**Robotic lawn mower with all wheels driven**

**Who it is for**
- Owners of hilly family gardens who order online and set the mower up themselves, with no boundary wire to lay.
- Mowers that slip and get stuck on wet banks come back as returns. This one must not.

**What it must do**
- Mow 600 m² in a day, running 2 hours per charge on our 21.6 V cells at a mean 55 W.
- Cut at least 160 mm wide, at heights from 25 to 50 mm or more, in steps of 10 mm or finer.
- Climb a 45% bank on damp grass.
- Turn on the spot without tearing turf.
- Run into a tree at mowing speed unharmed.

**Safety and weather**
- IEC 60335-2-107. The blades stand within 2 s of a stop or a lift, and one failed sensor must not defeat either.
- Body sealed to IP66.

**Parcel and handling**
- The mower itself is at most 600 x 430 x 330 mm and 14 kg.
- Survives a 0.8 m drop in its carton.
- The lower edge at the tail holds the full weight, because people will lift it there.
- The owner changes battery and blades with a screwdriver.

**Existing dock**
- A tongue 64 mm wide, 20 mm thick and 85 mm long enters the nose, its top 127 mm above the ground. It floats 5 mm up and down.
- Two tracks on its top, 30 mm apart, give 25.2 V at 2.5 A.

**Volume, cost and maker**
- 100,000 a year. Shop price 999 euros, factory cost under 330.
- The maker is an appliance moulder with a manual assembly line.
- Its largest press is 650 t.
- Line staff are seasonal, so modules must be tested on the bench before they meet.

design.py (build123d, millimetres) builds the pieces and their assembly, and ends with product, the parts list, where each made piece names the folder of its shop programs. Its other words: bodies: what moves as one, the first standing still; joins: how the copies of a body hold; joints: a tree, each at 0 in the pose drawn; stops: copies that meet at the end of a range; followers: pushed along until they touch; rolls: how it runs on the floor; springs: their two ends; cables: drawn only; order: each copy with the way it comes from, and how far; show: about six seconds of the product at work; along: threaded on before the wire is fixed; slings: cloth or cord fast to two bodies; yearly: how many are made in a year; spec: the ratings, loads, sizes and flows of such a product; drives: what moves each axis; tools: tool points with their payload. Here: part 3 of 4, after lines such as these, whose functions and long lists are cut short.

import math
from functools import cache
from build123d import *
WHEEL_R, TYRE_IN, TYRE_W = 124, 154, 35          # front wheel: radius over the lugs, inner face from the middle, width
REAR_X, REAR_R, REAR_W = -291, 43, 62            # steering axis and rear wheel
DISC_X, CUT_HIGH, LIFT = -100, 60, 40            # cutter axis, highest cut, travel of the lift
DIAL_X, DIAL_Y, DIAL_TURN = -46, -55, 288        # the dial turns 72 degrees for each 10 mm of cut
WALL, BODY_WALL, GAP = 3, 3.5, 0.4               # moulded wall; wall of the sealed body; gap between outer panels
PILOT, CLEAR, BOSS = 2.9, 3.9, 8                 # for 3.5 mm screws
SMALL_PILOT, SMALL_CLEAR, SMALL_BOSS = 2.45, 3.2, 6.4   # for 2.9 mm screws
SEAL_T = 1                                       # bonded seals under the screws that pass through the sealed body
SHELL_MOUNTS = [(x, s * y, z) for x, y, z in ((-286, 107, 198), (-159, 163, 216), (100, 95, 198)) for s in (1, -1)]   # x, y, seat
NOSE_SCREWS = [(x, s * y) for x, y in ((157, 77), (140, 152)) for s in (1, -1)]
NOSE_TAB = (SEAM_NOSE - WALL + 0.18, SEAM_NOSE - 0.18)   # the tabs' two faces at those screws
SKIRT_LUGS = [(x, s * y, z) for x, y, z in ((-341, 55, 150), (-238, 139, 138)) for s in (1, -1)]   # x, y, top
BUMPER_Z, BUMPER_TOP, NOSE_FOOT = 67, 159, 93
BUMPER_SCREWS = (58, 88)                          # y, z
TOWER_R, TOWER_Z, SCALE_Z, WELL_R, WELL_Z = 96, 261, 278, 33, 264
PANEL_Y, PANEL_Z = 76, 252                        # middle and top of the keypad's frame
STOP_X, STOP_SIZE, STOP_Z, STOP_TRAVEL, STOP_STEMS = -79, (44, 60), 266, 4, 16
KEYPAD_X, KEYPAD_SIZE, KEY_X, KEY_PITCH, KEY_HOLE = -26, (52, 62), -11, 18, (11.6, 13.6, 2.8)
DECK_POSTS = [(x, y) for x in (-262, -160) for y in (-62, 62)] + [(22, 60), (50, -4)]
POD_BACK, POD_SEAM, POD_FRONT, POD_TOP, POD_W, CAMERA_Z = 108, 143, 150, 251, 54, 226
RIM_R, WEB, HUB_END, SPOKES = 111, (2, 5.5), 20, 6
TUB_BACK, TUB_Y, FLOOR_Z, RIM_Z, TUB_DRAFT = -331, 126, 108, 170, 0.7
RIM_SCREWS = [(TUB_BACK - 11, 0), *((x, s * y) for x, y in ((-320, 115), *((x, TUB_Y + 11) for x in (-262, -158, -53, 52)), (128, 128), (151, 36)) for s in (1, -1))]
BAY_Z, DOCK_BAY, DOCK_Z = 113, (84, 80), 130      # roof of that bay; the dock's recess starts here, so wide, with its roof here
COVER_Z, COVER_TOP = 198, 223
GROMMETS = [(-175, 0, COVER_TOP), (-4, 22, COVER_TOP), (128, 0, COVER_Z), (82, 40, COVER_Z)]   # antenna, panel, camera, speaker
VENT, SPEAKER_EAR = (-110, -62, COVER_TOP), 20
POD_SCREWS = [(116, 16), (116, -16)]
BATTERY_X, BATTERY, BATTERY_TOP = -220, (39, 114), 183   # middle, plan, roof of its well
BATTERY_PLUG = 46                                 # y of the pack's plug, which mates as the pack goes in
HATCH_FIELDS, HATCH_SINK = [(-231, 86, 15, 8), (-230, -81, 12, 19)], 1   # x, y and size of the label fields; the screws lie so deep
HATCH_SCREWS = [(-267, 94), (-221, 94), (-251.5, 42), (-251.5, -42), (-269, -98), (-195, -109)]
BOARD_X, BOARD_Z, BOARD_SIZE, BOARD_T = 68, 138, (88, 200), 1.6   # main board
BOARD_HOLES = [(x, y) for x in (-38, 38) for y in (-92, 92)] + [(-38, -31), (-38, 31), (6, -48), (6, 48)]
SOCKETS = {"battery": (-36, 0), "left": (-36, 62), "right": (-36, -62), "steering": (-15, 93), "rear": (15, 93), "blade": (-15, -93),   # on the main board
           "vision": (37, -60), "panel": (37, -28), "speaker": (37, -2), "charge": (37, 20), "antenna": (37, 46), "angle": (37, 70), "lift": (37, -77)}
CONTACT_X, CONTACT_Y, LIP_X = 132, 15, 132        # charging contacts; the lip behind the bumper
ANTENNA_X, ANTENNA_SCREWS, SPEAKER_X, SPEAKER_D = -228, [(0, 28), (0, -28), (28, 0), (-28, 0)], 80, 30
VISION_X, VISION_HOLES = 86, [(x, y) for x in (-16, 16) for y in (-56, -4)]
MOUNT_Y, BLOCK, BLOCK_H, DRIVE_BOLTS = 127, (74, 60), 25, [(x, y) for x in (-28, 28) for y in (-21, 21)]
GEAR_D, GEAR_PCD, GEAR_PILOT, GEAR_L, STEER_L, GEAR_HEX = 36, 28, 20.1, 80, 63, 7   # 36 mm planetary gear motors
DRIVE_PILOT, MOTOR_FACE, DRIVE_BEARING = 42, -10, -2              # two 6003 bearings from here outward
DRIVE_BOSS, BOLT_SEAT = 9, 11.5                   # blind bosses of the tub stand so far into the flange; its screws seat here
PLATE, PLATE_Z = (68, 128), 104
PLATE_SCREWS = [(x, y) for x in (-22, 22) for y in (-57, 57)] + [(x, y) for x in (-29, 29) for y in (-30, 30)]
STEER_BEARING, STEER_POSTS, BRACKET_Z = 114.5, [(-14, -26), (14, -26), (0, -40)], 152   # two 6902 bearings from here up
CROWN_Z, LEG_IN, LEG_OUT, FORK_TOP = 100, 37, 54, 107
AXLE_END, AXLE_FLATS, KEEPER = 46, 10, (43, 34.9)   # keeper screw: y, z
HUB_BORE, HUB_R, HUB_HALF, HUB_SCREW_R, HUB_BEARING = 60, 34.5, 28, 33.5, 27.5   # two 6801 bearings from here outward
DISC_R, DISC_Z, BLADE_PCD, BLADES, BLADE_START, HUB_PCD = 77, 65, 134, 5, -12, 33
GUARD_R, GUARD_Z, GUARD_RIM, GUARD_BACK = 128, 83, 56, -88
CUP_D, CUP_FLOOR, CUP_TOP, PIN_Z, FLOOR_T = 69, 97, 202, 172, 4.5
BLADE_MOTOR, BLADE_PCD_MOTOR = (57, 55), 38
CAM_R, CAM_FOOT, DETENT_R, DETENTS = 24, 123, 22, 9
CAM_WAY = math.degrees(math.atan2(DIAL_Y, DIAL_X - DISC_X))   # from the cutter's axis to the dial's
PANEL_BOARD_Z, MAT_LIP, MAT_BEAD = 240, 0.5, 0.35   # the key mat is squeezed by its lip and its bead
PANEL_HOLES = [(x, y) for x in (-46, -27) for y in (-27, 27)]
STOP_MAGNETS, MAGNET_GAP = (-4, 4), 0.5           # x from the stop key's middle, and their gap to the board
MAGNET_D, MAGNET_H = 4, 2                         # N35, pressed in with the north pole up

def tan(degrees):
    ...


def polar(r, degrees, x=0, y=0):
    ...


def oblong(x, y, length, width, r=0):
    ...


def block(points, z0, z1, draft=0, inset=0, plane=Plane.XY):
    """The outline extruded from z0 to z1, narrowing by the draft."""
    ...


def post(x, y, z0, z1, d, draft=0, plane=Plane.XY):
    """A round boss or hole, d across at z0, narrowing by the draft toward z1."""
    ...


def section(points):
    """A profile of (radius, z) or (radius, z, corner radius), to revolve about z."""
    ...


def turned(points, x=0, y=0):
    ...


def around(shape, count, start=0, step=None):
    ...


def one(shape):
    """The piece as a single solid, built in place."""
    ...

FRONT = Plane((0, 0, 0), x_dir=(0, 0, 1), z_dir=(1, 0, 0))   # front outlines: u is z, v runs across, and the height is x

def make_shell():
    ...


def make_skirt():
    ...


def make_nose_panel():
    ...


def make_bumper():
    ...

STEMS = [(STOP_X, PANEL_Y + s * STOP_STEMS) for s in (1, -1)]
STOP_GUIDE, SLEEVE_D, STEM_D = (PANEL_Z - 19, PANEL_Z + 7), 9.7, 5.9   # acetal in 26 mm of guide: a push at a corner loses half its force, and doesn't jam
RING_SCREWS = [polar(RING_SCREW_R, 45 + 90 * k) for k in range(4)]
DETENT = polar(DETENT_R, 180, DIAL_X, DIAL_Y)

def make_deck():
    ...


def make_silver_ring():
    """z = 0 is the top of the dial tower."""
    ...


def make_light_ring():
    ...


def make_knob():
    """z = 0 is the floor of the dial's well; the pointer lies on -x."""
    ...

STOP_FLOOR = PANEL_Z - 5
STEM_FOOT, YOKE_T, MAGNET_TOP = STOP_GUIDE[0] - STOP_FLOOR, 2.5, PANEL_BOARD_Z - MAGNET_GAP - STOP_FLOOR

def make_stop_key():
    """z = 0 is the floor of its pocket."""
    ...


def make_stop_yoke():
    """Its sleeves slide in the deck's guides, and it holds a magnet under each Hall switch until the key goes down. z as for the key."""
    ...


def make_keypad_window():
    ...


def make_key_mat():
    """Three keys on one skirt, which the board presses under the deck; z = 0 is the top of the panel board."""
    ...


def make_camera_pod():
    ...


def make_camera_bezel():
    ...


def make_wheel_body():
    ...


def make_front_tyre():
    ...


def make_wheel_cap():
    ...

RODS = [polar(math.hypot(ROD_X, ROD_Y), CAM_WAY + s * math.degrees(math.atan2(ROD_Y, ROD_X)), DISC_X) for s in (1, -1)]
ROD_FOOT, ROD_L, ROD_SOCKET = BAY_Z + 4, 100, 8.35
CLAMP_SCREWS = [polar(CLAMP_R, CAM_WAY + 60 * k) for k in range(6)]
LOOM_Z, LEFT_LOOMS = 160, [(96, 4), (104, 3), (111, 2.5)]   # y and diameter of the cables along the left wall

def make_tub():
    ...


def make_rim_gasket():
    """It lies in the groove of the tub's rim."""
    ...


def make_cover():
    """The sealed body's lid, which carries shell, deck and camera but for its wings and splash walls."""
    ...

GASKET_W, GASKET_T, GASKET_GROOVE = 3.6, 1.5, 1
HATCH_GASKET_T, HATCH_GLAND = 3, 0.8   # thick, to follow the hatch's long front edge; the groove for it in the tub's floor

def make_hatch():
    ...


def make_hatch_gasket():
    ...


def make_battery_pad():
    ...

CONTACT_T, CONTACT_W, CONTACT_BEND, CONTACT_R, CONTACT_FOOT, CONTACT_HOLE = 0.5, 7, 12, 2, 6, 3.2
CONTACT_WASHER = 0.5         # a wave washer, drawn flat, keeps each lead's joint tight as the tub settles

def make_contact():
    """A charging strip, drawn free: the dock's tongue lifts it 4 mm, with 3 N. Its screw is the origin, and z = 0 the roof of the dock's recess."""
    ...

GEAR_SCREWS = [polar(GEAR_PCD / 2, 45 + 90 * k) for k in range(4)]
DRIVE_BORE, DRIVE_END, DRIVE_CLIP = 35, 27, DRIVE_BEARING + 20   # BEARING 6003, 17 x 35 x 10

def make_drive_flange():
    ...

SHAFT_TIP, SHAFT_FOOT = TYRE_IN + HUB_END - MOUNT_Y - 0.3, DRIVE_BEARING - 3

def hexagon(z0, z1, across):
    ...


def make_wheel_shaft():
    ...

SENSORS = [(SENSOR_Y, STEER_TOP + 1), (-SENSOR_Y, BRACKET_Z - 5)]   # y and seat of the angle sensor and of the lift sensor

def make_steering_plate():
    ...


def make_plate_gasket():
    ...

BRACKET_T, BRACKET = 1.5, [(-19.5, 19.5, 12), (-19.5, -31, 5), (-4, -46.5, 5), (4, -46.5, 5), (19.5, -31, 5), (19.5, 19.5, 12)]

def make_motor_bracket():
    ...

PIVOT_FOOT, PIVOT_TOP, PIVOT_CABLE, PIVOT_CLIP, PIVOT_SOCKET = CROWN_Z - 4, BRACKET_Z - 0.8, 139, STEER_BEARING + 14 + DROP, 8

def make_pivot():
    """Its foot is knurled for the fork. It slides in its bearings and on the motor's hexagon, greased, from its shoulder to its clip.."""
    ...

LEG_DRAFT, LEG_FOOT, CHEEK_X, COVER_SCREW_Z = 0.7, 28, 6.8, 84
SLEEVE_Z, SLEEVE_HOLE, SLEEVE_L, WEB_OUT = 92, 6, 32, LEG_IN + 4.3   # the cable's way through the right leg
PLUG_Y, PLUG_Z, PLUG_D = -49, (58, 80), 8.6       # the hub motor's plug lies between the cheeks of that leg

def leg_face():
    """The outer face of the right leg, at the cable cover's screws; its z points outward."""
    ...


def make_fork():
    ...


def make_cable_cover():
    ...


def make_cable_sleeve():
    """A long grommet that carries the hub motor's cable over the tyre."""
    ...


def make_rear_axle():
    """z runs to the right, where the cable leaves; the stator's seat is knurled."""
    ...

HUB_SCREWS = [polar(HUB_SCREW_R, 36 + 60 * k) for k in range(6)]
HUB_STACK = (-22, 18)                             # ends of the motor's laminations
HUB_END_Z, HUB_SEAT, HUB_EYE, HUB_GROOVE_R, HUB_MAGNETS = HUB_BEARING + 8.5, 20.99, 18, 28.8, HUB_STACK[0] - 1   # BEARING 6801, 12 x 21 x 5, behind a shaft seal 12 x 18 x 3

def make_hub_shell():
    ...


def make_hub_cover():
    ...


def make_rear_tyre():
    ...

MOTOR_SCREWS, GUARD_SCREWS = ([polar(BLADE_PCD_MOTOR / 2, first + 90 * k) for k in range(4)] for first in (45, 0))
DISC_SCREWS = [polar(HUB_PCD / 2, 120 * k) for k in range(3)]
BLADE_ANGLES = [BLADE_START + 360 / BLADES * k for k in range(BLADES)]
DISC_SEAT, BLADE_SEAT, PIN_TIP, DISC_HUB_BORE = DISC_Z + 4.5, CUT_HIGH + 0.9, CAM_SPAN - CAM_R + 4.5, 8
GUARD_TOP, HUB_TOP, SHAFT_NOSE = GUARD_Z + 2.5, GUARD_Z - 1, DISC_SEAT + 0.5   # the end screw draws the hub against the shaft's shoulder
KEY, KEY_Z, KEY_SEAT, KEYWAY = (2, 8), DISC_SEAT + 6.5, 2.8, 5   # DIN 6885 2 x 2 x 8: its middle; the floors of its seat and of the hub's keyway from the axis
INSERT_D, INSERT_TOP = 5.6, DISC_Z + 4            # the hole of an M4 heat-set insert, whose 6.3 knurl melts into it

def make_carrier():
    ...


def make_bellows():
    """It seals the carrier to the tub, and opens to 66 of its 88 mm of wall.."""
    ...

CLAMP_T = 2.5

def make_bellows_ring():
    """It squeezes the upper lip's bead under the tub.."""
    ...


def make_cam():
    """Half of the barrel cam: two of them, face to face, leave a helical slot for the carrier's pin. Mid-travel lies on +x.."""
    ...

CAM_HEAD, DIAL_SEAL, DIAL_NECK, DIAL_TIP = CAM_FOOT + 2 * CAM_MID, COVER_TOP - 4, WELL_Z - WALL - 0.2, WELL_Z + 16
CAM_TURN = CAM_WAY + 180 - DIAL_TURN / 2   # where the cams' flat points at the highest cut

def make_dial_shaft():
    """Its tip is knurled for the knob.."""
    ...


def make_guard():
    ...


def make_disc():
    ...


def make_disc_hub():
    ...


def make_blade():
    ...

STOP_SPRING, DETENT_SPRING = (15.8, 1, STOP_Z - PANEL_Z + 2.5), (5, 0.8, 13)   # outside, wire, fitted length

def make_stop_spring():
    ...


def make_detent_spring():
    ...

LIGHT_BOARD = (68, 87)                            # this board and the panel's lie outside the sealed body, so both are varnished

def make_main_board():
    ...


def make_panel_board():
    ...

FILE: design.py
def make_light_board():
    with BuildPart() as board:
        with BuildSketch():
            Circle(LIGHT_BOARD[1])
            Circle(LIGHT_BOARD[0], mode=Mode.SUBTRACT)
        extrude(amount=BOARD_T)
        with Locations([(x, y, BOARD_T) for x, y in RING_SCREWS]):
            Hole(CLEAR / 2)
    return one(board.part)


# ---------------------------------------------------------------- Bought parts
def screw(d, length, head_d, head_h, point=0.0, socket=0.0):
    """A pan head with a cross recess, or a button head with a hexagon socket."""
    tip = [(d * 0.1, -length), (d / 2, point - length)] if point else [(d * 0.39, -length), (d / 2, d * 0.12 - length)]
    crown = 0.25 if socket else 0.5
    with BuildPart() as part:
        revolve(section([(0, -length), *tip, (d / 2, 0), (head_d / 2, 0), (head_d / 2, head_h * crown), (head_d * 0.31, head_h), (0, head_h)]))
        add([hexagon(head_h, head_h * 0.4, socket)] if socket else [block(oblong(0, 0, a, b), head_h, head_h * 0.45) for a, b in ((d, d * 0.25), (d * 0.25, d))], mode=Mode.SUBTRACT)
    return one(part.part)


def tapping(d, length):
    return screw(d, length, round(d * 1.89, 1), round(d * 0.83, 2), d * 0.8)


def ring(bore, outside, width, z=0):
    with BuildPart() as part:
        revolve(section([(bore / 2, z), (outside / 2, z), (outside / 2, z + width), (bore / 2, z + width)]))
    return one(part.part)


def bearing(bore, outside, width):
    split = bore + 0.32 * (outside - bore)
    return ring(bore, split, width), ring(split + 0.4, outside, width)


def circlip(bore, outside, width):
    return one(ring(bore, outside, width) - block(oblong(outside / 2, 0, outside, 3), -1, 3))


def lip_seal(shaft, outside, width):
    """Its lip is drawn 0.2 into the shaft, its rubber case 0.15 into the bore."""
    r, big, t = shaft / 2, outside / 2 + 0.15, min(width / 5, 1)
    with BuildPart() as part:
        revolve(section([(r + 0.6 * t, 0), (big, 0), (big, width), (big - 1.2 * t, width), (big - 1.2 * t, 1.4 * t), (r + 1.6 * t, 1.4 * t), (r + 1.6 * t, width - t), (r + 0.6 * t, width - t),
                         (r - 0.2, width - 2.2 * t), (r + 0.6 * t, 1.6 * t)]))
    return one(part.part)


def e_clip():
    """DIN 6799 5."""
    return one(ring(5, 11, 0.7) - block(oblong(5, 0, 10, 4.1), -1, 1) - block(oblong(10.1, 0, 10, 12), -1, 1))


def o_ring(bore, cord):
    return Solid.make_torus((bore + cord) / 2, cord / 2)


def lock_nut(d, across, body, total):
    with BuildPart() as part:
        add([hexagon(0, body, across), post(0, 0, body, total, across * 0.94, 18)])
        add(post(0, 0, 0, total, d), mode=Mode.SUBTRACT)
    return one(part.part)


def gear_motor(length):
    """Case of a 36 mm brushless motor with planetary gear; its face is z = 0, its shaft points up."""
    r, gear = GEAR_D / 2, -0.45 * length
    with BuildPart() as part:
        revolve(section([(4.1, 1.5), (10, 1.5), (10, 0), (r, 0, 0.6), (r, gear + 0.5), (r - 0.6, gear), (r, gear - 0.5), (r, 6 - length), (r - 1, 6 - length), (r - 1, -length, 1), (0, -length), (0, -12), (4.1, -12)]))
        add([post(x, y, 0, -7, 3) for x, y in GEAR_SCREWS], mode=Mode.SUBTRACT)
    return one(part.part)


def gear_output(tip):
    with BuildPart() as part:
        add([post(0, 0, -11.9, 1.8, 8.1), hexagon(1.8, tip, GEAR_HEX)])
    return one(part.part)


def hub_stator():
    a, b = HUB_STACK
    with BuildPart() as part:
        revolve(section([(7.5, a), (12, a), (12, a - 3.5, 2), (23, a - 3.5, 2), (23, a), (26.1, a), (26.1, b), (23, b), (23, b + 3.5, 2), (12, b + 3.5, 2), (12, b), (7.5, b)]))
        add(around(block(oblong(27, 0, 24, 1.6), a - 5, b + 5), 18), mode=Mode.SUBTRACT)
    return one(part.part)


def blade_motor():
    """Its face is z = 0, its shaft points down."""
    r, length = BLADE_MOTOR[0] / 2, BLADE_MOTOR[1]
    with BuildPart() as part:
        revolve(section([(5.05, -2), (11, -2), (11, 0), (r, 0, 1), (r, length - 4, 3), (11, length - 4), (10, length, 1), (0, length), (0, 40), (5.05, 40)]))
        add([post(x, y, 0, 8, 4) for x, y in MOTOR_SCREWS], mode=Mode.SUBTRACT)
    return one(part.part)


def parallel_key(wider=0):
    return block(oblong(0, KEY_Z, KEY[0] + wider, KEY[1] + wider, 0.98), KEY_SEAT, KEY_SEAT + KEY[0], plane=Plane.YZ)


def blade_motor_shaft():
    """10 mm, with an 8 mm end that has a key seat and an M4 hole."""
    with BuildPart() as part:
        revolve(section([(0, SHAFT_NOSE), (3.5, SHAFT_NOSE), (3.99, SHAFT_NOSE + 0.5), (3.99, HUB_TOP), (5, HUB_TOP), (5, CUP_FLOOR + 39.9), (0, CUP_FLOOR + 39.9)]))
        add([parallel_key(0.01), post(0, 0, SHAFT_NOSE, SHAFT_NOSE + 11, 4)], mode=Mode.SUBTRACT)
    return one(part.part)


def blade_insert():
    """Headed; z = 0 is under its head."""
    length = INSERT_TOP - BLADE_SEAT
    return turned([(2, 0.8), (4, 0.8), (4, 0), (INSERT_D / 2, 0), (INSERT_D / 2, -length), (2, -length)])


def blade_screw():
    """M4 with a 5 mm shoulder; the shoulder's end is z = 0."""
    with BuildPart() as part:
        revolve(section([(0, -5.5), (1.6, -5.5), (2, -5), (2, 0), (2.5, 0), (2.5, 1.1), (4.6, 1.1), (4.6, 2), (3, 3.3), (0, 3.3)]))
        add([block(oblong(0, 0, a, b), 3.3, 1.8) for a, b in ((4.4, 1), (1, 4.4))], mode=Mode.SUBTRACT)
    return one(part.part)


def battery_pack():
    """Twelve 18650 cells, six by two, under their protection board and sleeve."""
    with BuildPart() as part:
        add([post(u * 9.6, (k - 2.5) * 18.9, 2, 65, 19.4) for u in (-1, 1) for k in range(6)])
        add([block(oblong(0, 0, *BATTERY, 9.7), z0, z1) for z0, z1 in ((0, 5), (62, BATTERY_TOP - FLOOR_Z - 4.2))] + [block(oblong(0, 0, 20, 96), 2, 65)])
        add(post(0, BATTERY_PLUG, 65, BATTERY_TOP - FLOOR_Z + 3, 8.8))
    return one(part.part)


def battery_socket():
    """A three-pole panel socket and its M14 nut; z = 0 is the underside of the well's roof."""
    socket = turned([(4.8, -1.4), (9.5, -1.4), (9.5, 0), (7, 0), (7, 9), (0, 9), (0, 6.5), (4.5, 6.5), (4.5, -1)])
    return socket, one(hexagon(BODY_WALL, BODY_WALL + 3, 17) - post(0, 0, 0, 9, 14))


def speaker():
    with BuildPart() as part:
        add([puck(SPEAKER_D, 8.7), block(oblong(0, 0, 8, 2 * SPEAKER_EAR + 8, 3.5), 7.2, 8.7)])
        add([post(0, y, 7, 9, SMALL_CLEAR) for y in (SPEAKER_EAR, -SPEAKER_EAR)], mode=Mode.SUBTRACT)
    return one(part.part)


def camera():
    """Board and lens barrel; z = 0 is the board's front."""
    with BuildPart() as part:
        add([block(oblong(0, 0, 20, 31, 2), -1.6, 0), block(oblong(0, 0, 14, 14, 1), 0, 4), post(0, 0, 4, 9.2, 12)])
        add([post(0, y, -2, 0, SMALL_CLEAR) for y in (-12, 12)], mode=Mode.SUBTRACT)
    return one(part.part)


def vision_computer():
    """A module with its finned heat sink downward; z = 0 is its back."""
    with BuildPart() as part:
        add([block(oblong(0, -30, 42, 62, 3), -1.6, 0), block(oblong(0, -30, 36, 38), -6, -1.6), *(block(oblong(x, -30, 1.5, 38), -14, -6) for x in range(-16, 17, 4))])
        add([post(x, y, -2, 0, SMALL_CLEAR) for x, y in VISION_HOLES], mode=Mode.SUBTRACT)
    return one(part.part)


def hall_module():
    """A small board whose chip looks at a ring magnet on the pivot."""
    with BuildPart() as part:
        add([block(oblong(0, -3, 12, 16, 1), 0, 1.6), block(oblong(0, -8.5, 4, 4), 1.6, 2.6)])
        add(post(0, 0, 0, 2, 3.2), mode=Mode.SUBTRACT)
    return one(part.part)


def lift_module():
    """A small board whose two Hall switches hang over the ring magnet; as the wheel drops, the gap opens from 0.7 to 3.7 and their field falls from 54 to 13 mT."""
    with BuildPart() as part:
        add([block(oblong(0, -5.5, 12, 21, 1), 0, 1.6), *(block(oblong(x, -14.7, 3, 2.6), -1, 0) for x in (-2, 2))])
        add(post(0, 0, 0, 2, 3.2), mode=Mode.SUBTRACT)
    return one(part.part)


def puck(d, height, screws=()):
    with BuildPart() as part:
        revolve(section([(0, 0), (d / 2, 0), (d / 2, height, height / 3), (0, height)]))
        for x, y in screws:
            add(post(x, y, 0, 7, 3), mode=Mode.SUBTRACT)
    return one(part.part)


def hub_plug():
    """Plug and socket, mated, in their soft jackets."""
    r, length = PLUG_D / 2, PLUG_Z[1] - PLUG_Z[0]
    return turned([(0, 0), (2.5, 0), (r, 3), (r, length / 2 - 0.3), (r - 0.4, length / 2), (r, length / 2 + 0.3), (r, length - 3), (2.5, length), (0, length)])


def grommet(bore):
    """For a 9 mm hole; z = 0 is the outer face of the cover."""
    return turned([(bore / 2, 1.2), (5.6, 1.2), (5.6, 0), (4.7, 0), (4.7, -BODY_WALL), (5.4, -BODY_WALL), (4.4, -BODY_WALL - 1.4), (bore / 2, -BODY_WALL - 1.4)])


# ---------------------------------------------------------------- Places
UP, DOWN, FORE, AFT, LEFT, RIGHT = (0, 0, 1), (0, 0, -1), (1, 0, 0), (-1, 0, 0), (0, 1, 0), (0, -1, 0)


def facing(x, y, z, way):
    """A place whose z points that way: a screw's head lies on that side."""
    return Plane((x, y, z), z_dir=way).location


FLIP = Rot(180, 0, 0)
SIDES = [Pos(0, 0, WHEEL_R) * Rot(a, 0, 0) for a in (-90, 90)]   # left, right: z runs outward along the front axle
DRIVES = [s * Pos(0, 0, MOUNT_Y) for s in SIDES]
WHEELS = [s * Pos(0, 0, TYRE_IN) for s in SIDES]
STEER, CUTTER, DIAL = Pos(REAR_X, 0), Pos(DISC_X, 0), Pos(DIAL_X, DIAL_Y)
REAR = Pos(REAR_X, 0, REAR_R) * Rot(90, 0, 0)
CARRIER = CUTTER * Rot(0, 0, CAM_WAY)
CAM = DIAL * Rot(0, 0, CAM_TURN)
PIVOTS = [CUTTER * Rot(0, 0, a) * Pos(BLADE_PCD / 2, 0) for a in BLADE_ANGLES]
LENS_X = POD_FRONT - 12
BALL_Z = WELL_Z - 10 + DETENT_SPRING[2] + 1.8   # the ball lies in the spring's last coil
KEEPER_X = CHEEK_X + 2.8 - (CROWN_Z - 3 - KEEPER[1] - 3) * tan(LEG_DRAFT)


if __name__ == "__main__":
    wheel_body, front_tyre, wheel_cap, drive_flange, wheel_shaft = make_wheel_body(), make_front_tyre(), make_wheel_cap(), make_drive_flange(), make_wheel_shaft()
    cam, blade, contact, battery_pad, stop_spring = make_cam(), make_blade(), make_contact(), make_battery_pad(), make_stop_spring()
    t35 = {length: tapping(3.5, length) for length in (9.5, 13, 16, 19, 25)}
    t29 = {length: tapping(2.9, length) for length in (8, 9.5, 13)}
    m3 = {length: screw(3, length, 5.6, 2.4) for length in (6, 8, 10)}
    m4 = {length: screw(4, length, 8, 3.1) for length in (8, 10, 12, 25)}
    hub_screw, wheel_screw, shoulder_screw = screw(3, 8, 5.7, 1.65, socket=2), screw(6, 16, 10.5, 3.3, socket=4), blade_screw()
    m4_nut, m3_nut, wheel_washer, insert, drive_bolt = lock_nut(4, 7, 3.7, 5), lock_nut(3, 5.5, 2.9, 4), ring(6.4, 18, 1.6), blade_insert(), tapping(4.2, 13)
    drive_rings, steer_rings, hub_rings = bearing(17, 35, 10), bearing(15, 28, 7), bearing(12, 21, 5)
    drive_case, drive_output, drive_seal, drive_o_ring = gear_motor(GEAR_L), gear_output(14), lip_seal(20, 35, 6), o_ring(46, 2)
    drive_shaft_clip, drive_bore_clip, rod = circlip(16.2, 20.6, 1), circlip(31.4, 36.2, 0.7), post(0, 0, 0, ROD_L, 8)
    small_grommet, (socket, socket_nut) = grommet(2.7), battery_socket()
    seal_3, seal_35, hub_seal, contact_o_ring, stop_magnet = ring(3.6, 7.5, SEAL_T), ring(4.1, 7.2, SEAL_T), lip_seal(12, HUB_EYE, 3), o_ring(4, 1), post(0, 0, 0, MAGNET_H, MAGNET_D)
    contact_washer = ring(3.2, 7, CONTACT_WASHER)
    assembly = Compound(children=[
        make_tub(),  # Tub-1
        Pos(0, 0, RIM_Z - WALL) * make_rim_gasket(),  # Rim gasket-1
        make_cover(),  # Cover-1
        *[facing(x, y, RIM_Z - 10, DOWN) * t35[19] for x, y in RIM_SCREWS],  # Rim screw
        *[Pos(*GROMMETS[k]) * small_grommet for k in (0, 2, 3)],  # Grommet
        Pos(*GROMMETS[1]) * grommet(3.6),  # Panel grommet-1
        Pos(*VENT) * grommet(0),  # Vent-1
        make_shell(),  # Shell-1
        *[facing(x, y, z - BODY_WALL, DOWN) * seal_35 for x, y, z in SHELL_MOUNTS if z == COVER_Z],  # Shell screw seal
        *[facing(x, y, z - BODY_WALL - SEAL_T * (z == COVER_Z), DOWN) * t35[16] for x, y, z in SHELL_MOUNTS],  # Shell screw
        make_skirt(),  # Skirt-1
        *[facing(x, y, z - WALL, DOWN) * t35[13] for x, y, z in SKIRT_LUGS],  # Skirt screw
        make_nose_panel(),  # Nose panel-1
        make_bumper(),  # Bumper-1
        *[facing(x, y, BUMPER_TOP - 4, DOWN) * t35[25] for x, y in NOSE_SCREWS[:2]],  # Long nose screw
        *[facing(x, y, NOSE_TAB[0], DOWN) * t35[13] for x, y in NOSE_SCREWS[2:]],  # Nose screw
        *[facing(LIP_X - 0.15, s * BUMPER_SCREWS[0], BUMPER_SCREWS[1], AFT) * tapping(4.2, 16) for s in (1, -1)],  # Bumper screw
        make_deck(),  # Deck-1
        *[facing(x, y, COVER_TOP - BODY_WALL, DOWN) * seal_35 for x, y in DECK_POSTS],  # Deck screw seal
        *[facing(x, y, COVER_TOP - BODY_WALL - SEAL_T, DOWN) * t35[16] for x, y in DECK_POSTS],  # Deck screw
        DIAL * Pos(0, 0, TOWER_Z) * make_light_board(),  # Light board-1
        DIAL * Pos(0, 0, TOWER_Z) * make_light_ring(),  # Light ring-1
        DIAL * Pos(0, 0, TOWER_Z) * make_silver_ring(),  # Silver ring-1
        *[DIAL * facing(x, y, TOWER_Z - WALL, DOWN) * t35[13] for x, y in RING_SCREWS],  # Ring screw
        Pos(STOP_X, PANEL_Y, STOP_FLOOR) * make_stop_key(),  # Stop key-1
        Pos(STOP_X, PANEL_Y, STOP_FLOOR) * make_stop_yoke(),  # Stop yoke-1
        *[Pos(STOP_X + x, PANEL_Y, STOP_FLOOR + MAGNET_TOP - MAGNET_H) * stop_magnet for x in STOP_MAGNETS],  # Stop magnet
        *[Pos(x, y, STOP_FLOOR) * stop_spring for x, y in STEMS],  # Stop spring
        *[facing(x, y, STOP_GUIDE[0] - YOKE_T, DOWN) * t29[9.5] for x, y in STEMS],  # Stop screw
        Pos(KEYPAD_X, PANEL_Y, PANEL_Z - 1.2) * make_keypad_window(),  # Keypad window-1
        Pos(KEY_X, PANEL_Y, PANEL_BOARD_Z + BOARD_T) * make_key_mat(),  # Key mat-1
        Pos(0, PANEL_Y, PANEL_BOARD_Z) * make_panel_board(),  # Panel board-1
        *[facing(x, PANEL_Y + y, PANEL_BOARD_Z, DOWN) * t29[8] for x, y in PANEL_HOLES],  # Panel screw
        make_camera_pod(),  # Camera pod-1
        make_camera_bezel(),  # Camera bezel-1
        FRONT.location * Pos(CAMERA_Z, 0, POD_FRONT - 2.3) * block(oblong(0, 0, 18, 34, 3), 0, 1.1),  # Camera glass-1
        FRONT.location * Pos(CAMERA_Z, 0, LENS_X) * camera(),  # Camera-1
        *[facing(LENS_X - 1.6, y, CAMERA_Z, AFT) * t29[9.5] for y in (12, -12)],  # Camera screw
        *[facing(x, y, COVER_Z - BODY_WALL, DOWN) * seal_3 for x, y in POD_SCREWS],  # Pod screw seal
        *[facing(x, y, COVER_Z - BODY_WALL - SEAL_T, DOWN) * t29[13] for x, y in POD_SCREWS],  # Pod screw
        Pos(VISION_X, 0, COVER_Z - 12) * vision_computer(),  # Vision computer-1
        *[facing(VISION_X + x, y, COVER_Z - 13.6, DOWN) * t29[9.5] for x, y in VISION_HOLES],  # Vision screw
        Pos(ANTENNA_X, 0, COVER_TOP) * puck(80, 22, ANTENNA_SCREWS),  # Antenna-1
        *[facing(ANTENNA_X + x, y, COVER_TOP - BODY_WALL, DOWN) * seal_3 for x, y in ANTENNA_SCREWS],  # Antenna screw seal
        *[facing(ANTENNA_X + x, y, COVER_TOP - BODY_WALL - SEAL_T, DOWN) * m3[10] for x, y in ANTENNA_SCREWS],  # Antenna screw
        Pos(SPEAKER_X, 0, COVER_Z + 0.3) * speaker(),  # Speaker-1
        *[Pos(SPEAKER_X, s * SPEAKER_EAR, COVER_Z + 9) * t29[8] for s in (1, -1)],  # Speaker screw
        Pos(BOARD_X, 0, BOARD_Z) * make_main_board(),  # Main board-1
        *[Pos(BOARD_X + x, y, BOARD_Z + BOARD_T) * t29[9.5] for x, y in BOARD_HOLES],  # Board screw
        Pos(BATTERY_X, 0, FLOOR_Z + 2.1) * battery_pack(),  # Battery-1
        Pos(BATTERY_X, BATTERY_PLUG, BATTERY_TOP) * socket,  # Battery socket-1
        Pos(BATTERY_X, BATTERY_PLUG, BATTERY_TOP) * socket_nut,  # Battery socket nut-1
        *[Pos(BATTERY_X - 9, 0, z) * battery_pad for z in (FLOOR_Z - 0.9, BATTERY_TOP - 2.1)],  # Battery pad
        Pos(0, 0, FLOOR_Z + (HATCH_GLAND - GASKET_GROOVE - HATCH_GASKET_T) / 2) * make_hatch_gasket(),  # Hatch gasket-1
        make_hatch(),  # Hatch-1
        *[facing(x, y, FLOOR_Z - WALL + HATCH_SINK, DOWN) * t35[13] for x, y in HATCH_SCREWS],  # Hatch screw
        *[Pos(CONTACT_X, s * CONTACT_Y, DOCK_Z) * contact for s in (1, -1)],  # Contact
        *[facing(CONTACT_X, s * CONTACT_Y, DOCK_Z - CONTACT_T, DOWN) * screw(3, 10, 6, 2.4) for s in (1, -1)],  # Contact screw
        *[Pos(CONTACT_X, s * CONTACT_Y, DOCK_Z + 0.375) * contact_o_ring for s in (1, -1)],  # Contact O-ring
        *[Pos(CONTACT_X, s * CONTACT_Y, DOCK_Z + BODY_WALL) * contact_washer for s in (1, -1)],  # Contact washer
        *[Pos(CONTACT_X, s * CONTACT_Y, DOCK_Z + BODY_WALL + CONTACT_WASHER) * m3_nut for s in (1, -1)],  # Contact nut
        *[d * drive_flange for d in DRIVES],  # Drive flange
        *[d * Pos(0, 0, MOTOR_FACE) * drive_case for d in DRIVES],  # Drive motor
        *[d * Pos(0, 0, MOTOR_FACE) * drive_output for d in DRIVES],  # Drive motor shaft
        *[d * Pos(x, y, MOTOR_FACE + 4) * m3[10] for d in DRIVES for x, y in GEAR_SCREWS],  # Drive motor screw
        *[d * wheel_shaft for d in DRIVES],  # Wheel shaft
        *[d * Pos(0, 0, DRIVE_BEARING + z) * drive_rings[0] for d in DRIVES for z in (0, 10)],  # Drive bearing inner
        *[d * Pos(0, 0, DRIVE_BEARING + z) * drive_rings[1] for d in DRIVES for z in (0, 10)],  # Drive bearing outer
        *[d * Pos(0, 0, DRIVE_BEARING - 1) * drive_shaft_clip for d in DRIVES],  # Drive shaft clip
        *[d * Pos(0, 0, DRIVE_CLIP) * drive_bore_clip for d in DRIVES],  # Drive bore clip
        *[d * Pos(0, 0, DRIVE_END - 7) * drive_seal for d in DRIVES],  # Drive seal
        *[d * Pos(0, 0, 0.75) * drive_o_ring for d in DRIVES],  # Drive O-ring
        *[d * Pos(x, y, BOLT_SEAT) * drive_bolt for d in DRIVES for x, y in DRIVE_BOLTS],  # Drive bolt
        *[w * wheel_body for w in WHEELS],  # Wheel body
        *[w * front_tyre for w in WHEELS],  # Front tyre
        *[w * Pos(0, 0, HUB_END) * wheel_washer for w in WHEELS],  # Wheel washer
        *[w * Pos(0, 0, HUB_END + 1.6) * wheel_screw for w in WHEELS],  # Wheel screw
        *[w * wheel_cap for w in WHEELS],  # Wheel cap
        STEER * make_steering_plate(),  # Steering plate-1
        STEER * Pos(0, 0, FLOOR_Z - GASKET_GROOVE) * make_plate_gasket(),  # Plate gasket-1
        *[STEER * facing(x, y, PLATE_Z, DOWN) * t35[13] for x, y in PLATE_SCREWS],  # Plate screw
        STEER * make_pivot(),  # Pivot-1
        *[STEER * Pos(0, 0, STEER_BEARING + z) * steer_rings[0] for z in (0, 7)],  # Steering bearing inner
        *[STEER * Pos(0, 0, STEER_BEARING + z) * steer_rings[1] for z in (0, 7)],  # Steering bearing outer
        STEER * Pos(0, 0, PIVOT_CLIP) * circlip(14.3, 18.6, 1),  # Pivot clip-1
        STEER * Pos(0, 0, STEER_BEARING - 0.7) * circlip(24.8, 29.2, 0.7),  # Steering bore clip-1
        STEER * Pos(0, 0, FORK_TOP + 5.8) * FLIP * lip_seal(18, 28, 5),  # Steering seal-1
        STEER * Pos(0, 0, PIVOT_CLIP + 1) * ring(15.02, 22, 3),  # Angle magnet-1
        STEER * Pos(0, *SENSORS[0]) * hall_module(),  # Angle sensor-1
        STEER * Pos(0, 0, SENSORS[1][1] - 4.7) * ring(15.02, 20, 3),  # Lift magnet-1
        STEER * Pos(0, *SENSORS[1]) * Rot(0, 0, 180) * lift_module(),  # Lift sensor-1
        *[STEER * Pos(0, y, z + BOARD_T) * m3[8] for y, z in SENSORS],  # Sensor screw
        STEER * Pos(0, 0, BRACKET_Z) * make_motor_bracket(),  # Motor bracket-1
        *[STEER * Pos(x, y, BRACKET_Z + BRACKET_T) * m3[8] for x, y in STEER_POSTS],  # Bracket screw
        STEER * Pos(0, 0, BRACKET_Z + BRACKET_T) * FLIP * gear_motor(STEER_L),  # Steering motor-1
        STEER * Pos(0, 0, BRACKET_Z + BRACKET_T) * FLIP * gear_output(10),  # Steering motor shaft-1
        *[STEER * facing(x, y, BRACKET_Z, DOWN) * m3[6] for x, y in GEAR_SCREWS],  # Steering motor screw
        STEER * make_fork(),  # Fork-1
        STEER * leg_face().location * make_cable_cover(),  # Cable cover-1
        *[STEER * leg_face().location * Pos(x, 0, 2) * m3[8] for x in (-CHEEK_X, CHEEK_X)],  # Cable cover screw
        *[STEER * facing(KEEPER_X, s * KEEPER[0], KEEPER[1], FORE) * m4[25] for s in (1, -1)],  # Keeper screw
        *[STEER * facing(-KEEPER_X, s * KEEPER[0], KEEPER[1], AFT) * m4_nut for s in (1, -1)],  # Keeper nut
        STEER * ring(2.7, 7.8, 8, STEER_BEARING),  # Pivot cable seal-1
        STEER * facing(0, -WEB_OUT, SLEEVE_Z, RIGHT) * make_cable_sleeve(),  # Cable sleeve-1
        STEER * Pos(0, PLUG_Y, PLUG_Z[0]) * hub_plug(),  # Hub plug-1
        REAR * make_rear_axle(),  # Rear axle-1
        REAR * ring(2.7, 5.5, 8, HUB_BEARING + 3),  # Axle cable seal-1
        REAR * Pos(0, 0, 22) * Rot(-90, 0, 0) * ring(3, 4.2, 4.6, 2.8),  # Axle cable bush-1
        REAR * hub_stator(),  # Hub stator-1
        REAR * ring(53, HUB_BORE - 0.06, HUB_STACK[1] - HUB_MAGNETS, HUB_MAGNETS),  # Hub magnet ring-1
        *[REAR * Pos(0, 0, z) * hub_rings[0] for z in (-HUB_BEARING - 5, HUB_BEARING)],  # Hub bearing inner
        *[REAR * Pos(0, 0, z) * hub_rings[1] for z in (-HUB_BEARING - 5, HUB_BEARING)],  # Hub bearing outer
        *[REAR * turn * Pos(0, 0, HUB_END_Z - 3) * hub_seal for turn in (FLIP, Pos())],  # Hub seal
        REAR * make_hub_shell(),  # Hub shell-1
        REAR * make_rear_tyre(),  # Rear tyre-1
        REAR * make_hub_cover(),  # Hub cover-1
        REAR * Pos(0, 0, HUB_HALF - 3) * o_ring(57.3, 1.5),  # Hub O-ring-1
        *[REAR * Pos(x, y, HUB_HALF + 3) * hub_screw for x, y in HUB_SCREWS],  # Hub screw
        CUTTER * make_bellows(),  # Bellows-1
        CUTTER * make_bellows_ring(),  # Bellows ring-1
        *[CUTTER * facing(x, y, BAY_Z - CLAMP_T, DOWN) * t35[9.5] for x, y in CLAMP_SCREWS],  # Bellows screw
        *[Pos(x, y, ROD_FOOT) * rod for x, y in RODS],  # Guide rod
        CARRIER * make_carrier(),  # Carrier-1
        CARRIER * facing(PIN_TIP - 20, 0, PIN_Z, FORE) * post(0, 0, 0, 20, 6),  # Cam pin-1
        CARRIER * Pos(0, 0, CUP_FLOOR) * blade_motor(),  # Blade motor-1
        CARRIER * Pos(0, 0, CUP_FLOOR - 0.75) * o_ring(48, 2),  # Blade motor O-ring-1
        CUTTER * blade_motor_shaft(),  # Blade motor shaft-1
        CUTTER * make_guard(),  # Guard-1
        *[CARRIER * facing(x, y, CUP_FLOOR - FLOOR_T, DOWN) * m4[12] for x, y in MOTOR_SCREWS],  # Blade motor screw
        *[CARRIER * facing(x, y, GUARD_Z, DOWN) * t35[13] for x, y in GUARD_SCREWS],  # Guard screw
        CUTTER * make_disc_hub(),  # Disc hub-1
        CUTTER * parallel_key(),  # Disc key-1
        CUTTER * ring(4.3, 12, 1, DISC_SEAT - 1),  # Disc washer-1
        CUTTER * facing(0, 0, DISC_SEAT - 1, DOWN) * m4[10],  # End screw-1
        CUTTER * make_disc(),  # Disc-1
        *[CUTTER * facing(x, y, DISC_SEAT - 2.5, DOWN) * m4[8] for x, y in DISC_SCREWS],  # Disc screw
        *[p * Pos(0, 0, INSERT_TOP) * insert for p in PIVOTS],  # Blade insert
        *[p * Pos(0, 0, CUT_HIGH) * blade for p in PIVOTS],  # Blade
        *[p * Pos(0, 0, BLADE_SEAT) * FLIP * shoulder_screw for p in PIVOTS],  # Blade screw

        *[CAM * Pos(0, 0, z) * turn * cam for z, turn in ((CAM_FOOT, Pos()), (CAM_HEAD, FLIP))],  # Cam
        CAM * make_dial_shaft(),  # Dial shaft-1
        CAM * Pos(0, 0, CAM_FOOT - 0.7) * e_clip(),  # Cam clip-1
        DIAL * Pos(0, 0, DIAL_SEAL) * o_ring(8, 1.5),  # Dial O-ring-1
        DIAL * Pos(0, 0, WELL_Z) * make_knob(),  # Knob-1
        Pos(*DETENT, WELL_Z - 10) * make_detent_spring(),  # Detent spring-1
        Pos(*DETENT, BALL_Z) * Solid.make_sphere(2.5),  # Detent ball-1
    ])


# ---------------------------------------------------------------- The product
def copies(name, first=1, last=None):
    return [f"{name}-{k}" for k in range(first, (last or first) + 1)]


def made(material, finish, **more):
    return {"material": material, "finish": finish, **more}


def unit(name, grams, finish, material="steel", **more):
    return {"bought": name, "grams": grams, "finish": finish, "material": material, **more}


def threads(d, pitch, places, z0, z1, male=False):
    return [{"male": male, "d": d, "pitch": pitch, "from": [x, y, z0], "to": [x, y, z1]} for x, y in places]


def put(names, way=None, travel=40):
    names = [names] if isinstance(names, str) else names
    return {"put": names, "from": list(way), "travel": travel} if way else {"put": names}


def group(name, *steps):
    return {"group": name, "steps": list(steps)}


def rings(name, k):
    return [f"{name} inner-{k}", f"{name} outer-{k}"]


def of_side(name, k, count):
    return copies(name, (k - 1) * count + 1, k * count)


GREY, BLACK, DARK, ORANGE = "#bcc6d4 plastic", "#1d1d1f plastic", "#39393b plastic", "#ff6a1e plastic"
MADE = {
    "Shell": made("ASA", GREY), "Nose panel": made("ASA", GREY), "Bumper": made("ASA", DARK), "Skirt": made("ASA", DARK), "Deck": made("ASA", "#28282a plastic"),
    "Silver ring": made("ASA", "#c4c6c9 paint"), "Light ring": made("PC", "#5a62ff plastic"), "Knob": made("ASA", BLACK), "Stop key": made("ASA", "#f0483e plastic"),
    "Stop yoke": made("acetal (POM)", "white plastic"), "Cable sleeve": made("TPE", "black rubber"), "Bellows": made("rubber EPDM", "black rubber"), "Bellows ring": made("PA6-GF30", BLACK),
    "Keypad window": made("PC", "#121214 plastic"), "Key mat": made("silicone", "#4a4a4e plastic"), "Camera pod": made("ASA", GREY), "Camera bezel": made("ASA", GREY),
    "Tub": made("PP-GF30", "#2c2c2e plastic"), "Cover": made("PP-GF30", BLACK), "Rim gasket": made("silicone", "#d9d9d4 plastic"), "Hatch": made("PP-GF30", "#2c2c2e plastic"),
    "Hatch gasket": made("foam", "black rubber"), "Plate gasket": made("foam", "black rubber"), "Battery pad": made("foam", "black rubber"),
    "Contact": made("phosphor bronze", "nickel", flexible=True),
    "Wheel body": made("PP-GF30", BLACK), "Front tyre": made("TPE", ORANGE), "Wheel cap": made("ASA", DARK),
    "Drive flange": made("aluminium A380", "#2c2c2e paint"), "Wheel shaft": made("stainless steel 303", "stainless steel", threads=threads(6, 1, [(0, 0)], SHAFT_TIP, SHAFT_TIP - 16)),
    "Steering plate": made("aluminium A380", "#2c2c2e paint"), "Motor bracket": made("galvanised steel DX51D", "zinc steel"), "Pivot": made("stainless steel 303", "stainless steel"),
    "Fork": made("aluminium A380", "#2c2c2e paint"), "Cable cover": made("PA6-GF30", BLACK), "Rear axle": made("stainless steel 303", "stainless steel"),
    "Hub shell": made("aluminium A380", "#2c2c2e paint"), "Hub cover": made("aluminium A380", "#2c2c2e paint"), "Rear tyre": made("TPE", ORANGE),
    "Carrier": made("PA6-GF30", BLACK), "Cam": made("acetal (POM)", "white plastic"), "Dial shaft": made("stainless steel 303", "stainless steel"),
    "Guard": made("PP", "#2c2c2e plastic"), "Disc": made("PA6-GF30", DARK), "Disc hub": made("aluminium A380", "aluminium"), "Blade": made("stainless steel 420", "stainless steel"),
    "Stop spring": made("stainless steel 304", "stainless steel"), "Detent spring": made("stainless steel 304", "stainless steel"),
    "Main board": made("FR4", "green"), "Panel board": made("FR4", "green"), "Light board": made("FR4", "white")}
STANDARD = {   # all screws and nuts are stainless; machine screws that have no lock nut carry a locking patch
    "TAPPING 3.5x9.5": ["Bellows screw"], "TAPPING 3.5x13": ["Skirt screw", "Nose screw", "Ring screw", "Hatch screw", "Plate screw", "Guard screw"],
    "TAPPING 3.5x16": ["Shell screw", "Deck screw"], "TAPPING 3.5x19": ["Rim screw"], "TAPPING 3.5x25": ["Long nose screw"], "TAPPING 4.2x13": ["Drive bolt"], "TAPPING 4.2x16": ["Bumper screw"],
    "TAPPING 2.9x8": ["Panel screw", "Speaker screw"], "TAPPING 2.9x9.5": ["Camera screw", "Vision screw", "Board screw", "Stop screw"], "TAPPING 2.9x13": ["Pod screw"],
    "ISO7045 M3x6": ["Steering motor screw"], "ISO7045 M3x8": ["Sensor screw", "Bracket screw", "Cable cover screw"], "ISO7045 M3x10": ["Drive motor screw", "Antenna screw"],
    "ISO7045 M4x8": ["Disc screw"], "ISO7045 M4x10": ["End screw"], "ISO7045 M4x12": ["Blade motor screw"], "ISO7045 M4x25": ["Keeper screw"],
    "ISO7380 M3x8": ["Hub screw"], "ISO7380 M6x16": ["Wheel screw"], "DIN137 M3": ["Contact washer"], "ISO10511 M3": ["Contact nut"], "ISO10511 M4": ["Keeper nut"], "DIN6799 5": ["Cam clip"]}
SMALL_PARTS = {"Guide rod": "ISO2338 8x100", "Detent ball": "BALL 5", "Stop magnet": f"MAGNET {MAGNET_D}x{MAGNET_H}", "Contact O-ring": "ORING 4x1",
               "Drive O-ring": "ORING 46x2", "Hub O-ring": "ORING 57.3x1.5", "Dial O-ring": "ORING 8x1.5", "Blade motor O-ring": "ORING 48x2"}
BONDED_SEALS = {"3.6 x 7.5": ["Pod screw", "Antenna screw"], "4.1 x 7.2": ["Shell screw", "Deck screw"]}
BATTERY_SOCKET = "three-pole blind-mate battery socket, 15 A, panel mount M14, with its nut"
DRIVE_MOTOR = "brushless planetary gear motor 36 mm, 24 V 12 W, 71:1, 34 rpm, 2.5 N m (7 peak at 1.9 A), Hall sensors"
STEERING_MOTOR = "brushless planetary gear motor 36 mm, 24 V 6 W, 139:1, 15 rpm, 2.5 N m, Hall sensors"
HUB_MOTOR = "frameless outer-rotor brushless motor 60 x 40, 24 V 13 W, 0.93 N m (2 peak at 2 A), Hall sensors"
CUTTER_MOTOR = "brushless motor 57 mm, 24 V 60 W, 3000 rpm, 0.19 N m, Hall sensors, shaft seal, keyed and tapped shaft end"   # run at 2500 rpm, which the pack gives down to 20 V
UNITS = {
    "Drive motor": unit(DRIVE_MOTOR, 511, "zinc steel", threads=threads(3, 0.5, GEAR_SCREWS, 0, -7)), "Drive motor shaft": unit(DRIVE_MOTOR, 9, "steel"),
    "Steering motor": unit(STEERING_MOTOR, 400, "zinc steel", threads=threads(3, 0.5, GEAR_SCREWS, 0, -7)), "Steering motor shaft": unit(STEERING_MOTOR, 8, "steel"),
    "Hub stator": unit(HUB_MOTOR, 490, "copper"), "Hub magnet ring": unit(HUB_MOTOR, 185, "nickel"),
    "Blade motor": unit(CUTTER_MOTOR, 575, "zinc steel", threads=threads(4, 0.7, MOTOR_SCREWS, 0, 8)), "Blade motor shaft": unit(CUTTER_MOTOR, 38, "steel", threads=threads(4, 0.7, [(0, 0)], SHAFT_NOSE, SHAFT_NOSE + 11)),
    "Battery": unit("lithium-ion pack 6S2P 18650, 21.6 V 7 Ah, with protection board and thermistor", 680, "#2a6fd0 plastic", "plastic"),
    "Battery socket": unit(BATTERY_SOCKET, 4, BLACK, "plastic", threads=threads(14, 1, [(0, 0)], 0, 9, True)),
    "Battery socket nut": unit(BATTERY_SOCKET, 1, BLACK, "plastic", threads=threads(14, 1, [(0, 0)], BODY_WALL, BODY_WALL + 3)),
    "Camera": unit("potted colour camera module IP67, 140 degrees, 5 V 1 W", 10, BLACK, "plastic"), "Camera glass": unit("cover glass 34 x 18 x 1.1", 2, "#0c0c10 plastic", "glass"),
    "Vision computer": unit("vision computer module with heat sink, Wi-Fi, Bluetooth and 4G, 5 V 4 W", 60, "aluminium", "aluminium"),
    "Antenna": unit("three-band RTK satellite antenna with receiver, 80 x 22, 5 V 1 W", 130, "white plastic", "plastic", threads=threads(3, 0.5, ANTENNA_SCREWS, 0, 7)),
    "Speaker": unit("waterproof speaker 30 mm with two mounting ears, 32 ohm 1 W", 12, BLACK, "plastic"),
    "Angle sensor": unit("magnetic absolute angle sensor module, 5 V", 2, "green plastic", "plastic"), "Angle magnet": unit("ring magnet 22 x 15 x 3, diametric", 4, "nickel"),
    "Lift sensor": unit("two-channel unipolar Hall switch module, 5 V, outputs high over 28 mT and low under 22", 2, "green plastic", "plastic"), "Lift magnet": unit("ferrite ring magnet 20 x 15 x 3, axial, 0.38 T", 2, "dark grey paint"),
    "Hub plug": unit("eight-pole cable plug and socket IP67, keyed, 2 A", 3, "black rubber", "rubber TPU"),
    **{f"{name} bearing {part}": {"bought": f"BEARING {size} 2RS", "material": "steel", "finish": "steel"} for name, size in (("Drive", 6003), ("Steering", 6902), ("Hub", 6801)) for part in ("inner", "outer")},
    "Drive seal": unit("shaft seal 20 x 35 x 6 NBR", 7, "black rubber", "rubber NBR"), "Steering seal": unit("shaft seal 18 x 28 x 5 NBR", 4, "black rubber", "rubber NBR"),
    "Hub seal": unit("shaft seal 12 x 18 x 3 NBR", 1, "black rubber", "rubber NBR"), "Cam pin": unit("grooved pin ISO 8740 6 x 20", 4.4, "steel"),
    "Grommet": unit("cable grommet 3 x 9 EPDM", 0.5, "black rubber", "rubber EPDM"), "Panel grommet": unit("cable grommet 4 x 9 EPDM", 0.5, "black rubber", "rubber EPDM"),
    "Vent": unit("pressure vent plug IP67 for a 9 hole, ePTFE membrane in a silicone body", 0.5, "black rubber", "rubber silicone"),
    **{f"{name} seal": unit(f"bonded seal {size} x 1, stainless with NBR lip", 0.2, "stainless steel", "stainless steel 304") for size, names in BONDED_SEALS.items() for name in names},
    "Pivot cable seal": unit("cable grommet 3 x 7 x 8 silicone", 0.3, "black rubber", "rubber silicone"), "Axle cable seal": unit("cable grommet 3 x 5 x 8 silicone", 0.1, "black rubber", "rubber silicone"),
    "Axle cable bush": unit("cable grommet 3 x 4 x 4.6 EPDM", 0.1, "black rubber", "rubber EPDM"),
    "Drive shaft clip": unit("circlip DIN 471 17 x 1", 1, "blackened steel", flexible=True), "Pivot clip": unit("circlip DIN 471 15 x 1", 0.7, "blackened steel", flexible=True),
    "Drive bore clip": unit("spiral retaining ring for a 35 bore, 0.7 thick", 1.3, "blackened steel", flexible=True), "Steering bore clip": unit("spiral retaining ring for a 28 bore, 0.7 thick", 0.9, "blackened steel", flexible=True),
    "Wheel washer": unit("washer ISO 7093 M6, stainless", 2.8, "stainless steel", "stainless steel 304"),
    "Disc washer": unit("washer ISO 7093 M4, stainless", 0.8, "stainless steel", "stainless steel 304"), "Disc key": unit("parallel key DIN 6885 A 2 x 2 x 8", 0.2, "steel"),
    "Contact screw": unit("sealing screw M3 x 10, pan head with an O-ring under it, stainless", 0.9, "stainless steel", "stainless steel 304", threads=threads(3, 0.5, [(0, 0)], 0, -10, True)),
    "Blade insert": unit("headed heat-set insert M4 x 8.1, knurl 6.3, for a 5.6 hole", 1.1, "brass", "brass", threads=threads(4, 0.7, [(0, 0)], 0.8, BLADE_SEAT - INSERT_TOP)),
    "Blade screw": unit("mower blade shoulder screw M4, stainless", 2, "stainless steel", "stainless steel 304", threads=threads(4, 0.7, [(0, 0)], 0, -5.5, True))}


def drive_steps(k, out, back):
    return [group(f"wheel shaft {k}", put(f"Wheel shaft-{k}"), put(rings("Drive bearing", 2 * k), back), put(rings("Drive bearing", 2 * k - 1), back), put(f"Drive shaft clip-{k}", back)),
            group(f"drive {k}", put(f"Drive flange-{k}"), put([f"Drive motor-{k}", f"Drive motor shaft-{k}"], back), put(of_side("Drive motor screw", k, 4), out, 50),
                  put(f"@wheel shaft {k}", out, 50), put(f"Drive bore clip-{k}", out, 50), put(f"Drive seal-{k}", out, 50), put(f"Drive O-ring-{k}", back, 100)),
            put(f"@drive {k}", out, 120), put(of_side("Drive bolt", k, 4), out, 50)]


def sealed_screws(name, screws, seals):
    return [put(copies(f"{name} seal", 1, seals), DOWN, 70), put(copies(name, 1, screws), DOWN, 70)]


def moulded_over(tyre):
    return {"put": [tyre], "in_place": "poured"}   # the tyre is injected round its wheel in a mould


def wheel_steps(k, out):
    return [group(f"wheel {k}", put(f"Wheel body-{k}"), moulded_over(f"Front tyre-{k}")),
            put(f"@wheel {k}", out, 60), put(f"Wheel washer-{k}", out), put(f"Wheel screw-{k}", out), put(f"Wheel cap-{k}", out, 60)]


ORDER = [
    put("Tub-1"), put(copies("Contact O-ring", 1, 2), DOWN), put(copies("Contact", 1, 2), DOWN), put(copies("Contact screw", 1, 2), DOWN),
    put(copies("Contact washer", 1, 2), UP, 60), put(copies("Contact nut", 1, 2), UP, 60), put("Battery socket-1", DOWN, 100), put("Battery socket nut-1", UP),
    *drive_steps(1, LEFT, RIGHT), *drive_steps(2, RIGHT, LEFT),
    group("pivot", put("Pivot-1"), put(rings("Steering bearing", 1), UP, 50), put(rings("Steering bearing", 2), UP, 50), put("Pivot clip-1", UP), put("Pivot cable seal-1", DOWN)),
    group("steering motor", put(["Steering motor-1", "Steering motor shaft-1"]), put("Motor bracket-1", DOWN), put(copies("Steering motor screw", 1, 4), DOWN)),
    group("steering", put("Steering plate-1"), put("@pivot", DOWN, 70), put("Steering bore clip-1", DOWN), put("Steering seal-1", DOWN), put("Fork-1", DOWN), put("Cable sleeve-1", RIGHT, 50),
          put("Angle magnet-1", UP), put("Lift magnet-1", UP), put(["Angle sensor-1", "Lift sensor-1"], UP), put(copies("Sensor screw", 1, 2), UP),
          put("@steering motor", UP), put(copies("Bracket screw", 1, 3), UP, 80), put("Plate gasket-1", UP, 130)),
    put("@steering", DOWN, 150), put(copies("Plate screw", 1, 8), DOWN, 90),
    put(copies("Guide rod", 1, 2), UP, 80),
    group("blade motor", put(["Blade motor-1", "Blade motor shaft-1"]), put("Disc key-1", FORE, 10)),
    group("dial shaft", put("Dial shaft-1"), put("Dial O-ring-1", UP, 80), put("Cam-2", DOWN, 80), put("Cam-1", DOWN, 60), put("Cam clip-1", [*polar(-1, CAM_TURN), 0], 15)),
    group("lift", put("Carrier-1"), put("Cam pin-1", [*polar(1, CAM_WAY), 0]), put("Blade motor O-ring-1", UP, 120), put("@blade motor", UP, 150), put(copies("Blade motor screw", 1, 4), DOWN),
          put("@dial shaft", [*polar(1, CAM_WAY), 0], 50)),
    put("@lift", UP, 170), put("Bellows-1", DOWN, 60), put("Bellows ring-1", DOWN, 60), put(copies("Bellows screw", 1, len(CLAMP_SCREWS)), DOWN, 60),
    put("Main board-1", UP, 60), put(copies("Board screw", 1, 8), UP, 60), put("Rim gasket-1", UP, 130),
    group("camera bezel", put("Camera bezel-1"), put("Camera glass-1", FORE), put("Camera-1", AFT), put(copies("Camera screw", 1, 2), AFT)),
    group("camera pod", put("Camera pod-1"), put("@camera bezel", FORE)),
    group("stop yoke", put("Stop yoke-1"), put(copies("Stop magnet", 1, 2), UP)),
    group("deck", put("Deck-1"), put("Keypad window-1", UP), put("Key mat-1", DOWN), put("Panel board-1", DOWN), put(copies("Panel screw", 1, 4), DOWN),
          put(copies("Stop spring", 1, 2), UP), put("Stop key-1", UP), put("@stop yoke", DOWN, 50), put(copies("Stop screw", 1, 2), DOWN),
          put("Light board-1", UP), put("Light ring-1", UP), put("Silver ring-1", UP), put(copies("Ring screw", 1, 4), DOWN, 50)),
    group("top", put("Cover-1"), put([*copies("Grommet", 1, 3), "Panel grommet-1", "Vent-1"], UP), put(["Antenna-1", "Speaker-1"], UP), put(copies("Speaker screw", 1, 2), UP),
          *sealed_screws("Antenna screw", 4, 4), put("@camera pod", UP), *sealed_screws("Pod screw", 2, 2),
          put("Vision computer-1", DOWN), put(copies("Vision screw", 1, 4), DOWN), put("Shell-1", UP, 110), *sealed_screws("Shell screw", 6, 4),
          put("@deck", UP, 70), *sealed_screws("Deck screw", 6, 6)),
    put("@top", UP, 130), put(copies("Rim screw", 1, len(RIM_SCREWS)), DOWN, 120),
    put("Detent spring-1", UP), put("Detent ball-1", UP), put("Knob-1", UP),
    group("battery", put("Battery-1"), put("Battery pad-1", DOWN), put("Battery pad-2", UP)), put("@battery", DOWN, 170),
    group("hatch", put("Hatch-1"), put("Hatch gasket-1", UP)), put("@hatch", DOWN, 90), put(copies("Hatch screw", 1, 6), DOWN, 90),
    put("Guard-1", DOWN), put(copies("Guard screw", 1, 4), DOWN), put("Disc hub-1", DOWN), put("Disc washer-1", DOWN), put("End screw-1", DOWN),
    group("rear axle", put("Rear axle-1"), put("Axle cable bush-1", UP), put("Hub stator-1", LEFT, 70), put("Axle cable seal-1", RIGHT)),
    group("hub cover", put("Hub cover-1"), put(rings("Hub bearing", 2), LEFT), put("Hub seal-2", RIGHT), put("Hub O-ring-1", LEFT)),
    group("rear wheel", put("Hub shell-1"), moulded_over("Rear tyre-1"), put(rings("Hub bearing", 1), RIGHT, 80), put("Hub seal-1", LEFT), put("Hub magnet ring-1", RIGHT, 60),
          put("@rear axle", RIGHT, 90), put("@hub cover", RIGHT), put(copies("Hub screw", 1, 6), RIGHT)),
    put("@rear wheel", DOWN, 70), put(copies("Keeper screw", 1, 2), FORE), put(copies("Keeper nut", 1, 2), AFT), put("Hub plug-1", RIGHT),
    put("Cable cover-1", RIGHT), put(copies("Cable cover screw", 1, 2), RIGHT),
    put("Bumper-1", FORE, 80), put("Nose panel-1", FORE, 80), put(copies("Long nose screw", 1, 2) + copies("Nose screw", 1, 2), DOWN, 130), put(copies("Bumper screw", 1, 2), AFT, 25),
    put("Skirt-1", DOWN, 190), put(copies("Skirt screw", 1, 4), DOWN, 110),
    *wheel_steps(1, LEFT), *wheel_steps(2, RIGHT),
    group("disc", put("Disc-1"), put(copies("Blade insert", 1, BLADES), UP)), put("@disc", DOWN, 70), put(copies("Disc screw", 1, 3), DOWN),
    put(copies("Blade", 1, BLADES), DOWN), put(copies("Blade screw", 1, BLADES), DOWN)]


def wheel_body_of(k):
    return [*(f"{n}-{k}" for n in ("Wheel body", "Front tyre", "Wheel cap", "Wheel washer", "Wheel screw", "Wheel shaft", "Drive shaft clip", "Drive motor shaft")), *of_side("Drive bearing inner", k, 2)]


def hinge(name, on, moves, at, axis, **more):
    return {"name": name, "type": "hinge", "on": on, "moves": moves, "at": list(at), "axis": list(axis), **more}


def slide(name, moves, at, travel, **more):
    return {"name": name, "type": "slide", "on": "frame", "moves": moves, "at": list(at), "axis": list(UP), "range": [-travel, 0], **more}


def cable(d, *points, finish="black rubber"):
    """Points on the frame, or (body, x, y, z)."""
    points = [p if len(p) == 4 else ("frame", *p) for p in points]
    spots = [Vector(p[1:]) for p in points]
    ways = [((spots[min(k + 1, len(spots) - 1)] - s).normalized() if k < len(spots) - 1 else Vector()) + ((s - spots[k - 1]).normalized() if k else Vector()) for k, s in enumerate(spots)]
    return {"d": d, "finish": finish, "through": [[p[0], list(p[1:]), list(w.normalized())] for p, w in zip(points, ways)]}


def plugged(socket):
    x, y = SOCKETS[socket]
    return (BOARD_X + x, y, BOARD_Z + 18), (BOARD_X + x, y, BOARD_Z + BOARD_T + 6)


def combed(y, *combs):
    return [(x + run, y, LOOM_Z) for x in combs for run in (-12, 12)]


def through(k):
    x, y, z = GROMMETS[k]
    return (x, y, z + 2), (x, y, z - 5)


# Rails
#   +BATT   21.6 V (25.2 V full) from the pack through its protection board and fuse F1, 2.5 A mean, 10 A peak
#   +MOTOR  +BATT through Q1, after 47 ohms have charged its capacitors; both stop lines, both lift lines and the controller must be high
#   +5V     step-down converter on the main board, 2 A: vision computer, camera, antenna, panel, light ring, Hall sensors.
#           It is off, and the pack gives 0.2 mA, until the confirm key or the dock wakes it; the controller holds it on, and lets go at a long press or a low pack
#   +3V3    regulator on the main board, 0.2 A: controller, inertial sensor
#   charge  25.2 V 2.5 A from the dock through the two contacts, fuse F2, a switch, a shunt and a diode; the controller opens the switch when the pack is full, cold or hot
# Loads, each on its own cable to a keyed socket of the main board
#   left and right drive motor (1.9 A peak each), steering motor (0.8 A), hub motor (2 A), blade motor (4.8 A): a three-phase driver that limits it to that current,
#   three timer outputs, three Hall inputs and a current input each; the controller slows the blade to keep their sum under 9 A
#   angle sensor: analogue input;  antenna and vision computer: serial ports;  camera: on the vision computer;  speaker: transistor output
#   stop key: two magnets, two Hall switches and two lines, high only while the key is up;  lift sensor: two lines, high only while the rear wheel bears
#   keys, read-out and lamps: the panel board's controller, on the panel cable;  light ring: from the panel board
#   A raised nose shows as tilt and idling front wheels, a collision as a jolt and a rise of the wheels' current.
#   Stopped, lifted or off, transistors that the pack holds on short the three wheels' windings, and the blade motor's through 1.5 ohms: the disc stands in 1.2 s.
#   There are no friction brakes and no fans.
#   The hub motor's lead ends in the plug on the fork's leg; its other half is threaded up the pivot before the steering goes into the tub.
#   The cover's four leads have loops, so that they are plugged in while it is held 130 mm up.
CABLES = [
    cable(5, (BATTERY_X, BATTERY_PLUG, BATTERY_TOP + 9), (BATTERY_X + 1, BATTERY_PLUG, BATTERY_TOP + 15), (-198, 54, 210), (-140, 66, 200), (-50, 64, 196), (8, 30, 180), *plugged("battery")),
    *(cable(4, (0, s * 37, 130), (0, s * 28, 131), (4, s * 17, 146), (12, s * 28, 165), (24, s * 50, 170), *plugged(name)) for s, name in ((1, "left"), (-1, "right"))),
    cable(4, (REAR_X, 18, 205), (REAR_X + 1, 32, 205), (-268, 66, 190), *combed(LEFT_LOOMS[0][0], -205, -75), (30, 96, 176), *plugged("steering")),
    cable(3, *(("fork", REAR_X, y, z) for y, z in ((-21.5, 60), (-23, 53), (-22, 46.5), (-29, 43), (-44, 43), (-50.5, 50), (PLUG_Y, PLUG_Z[0])))),
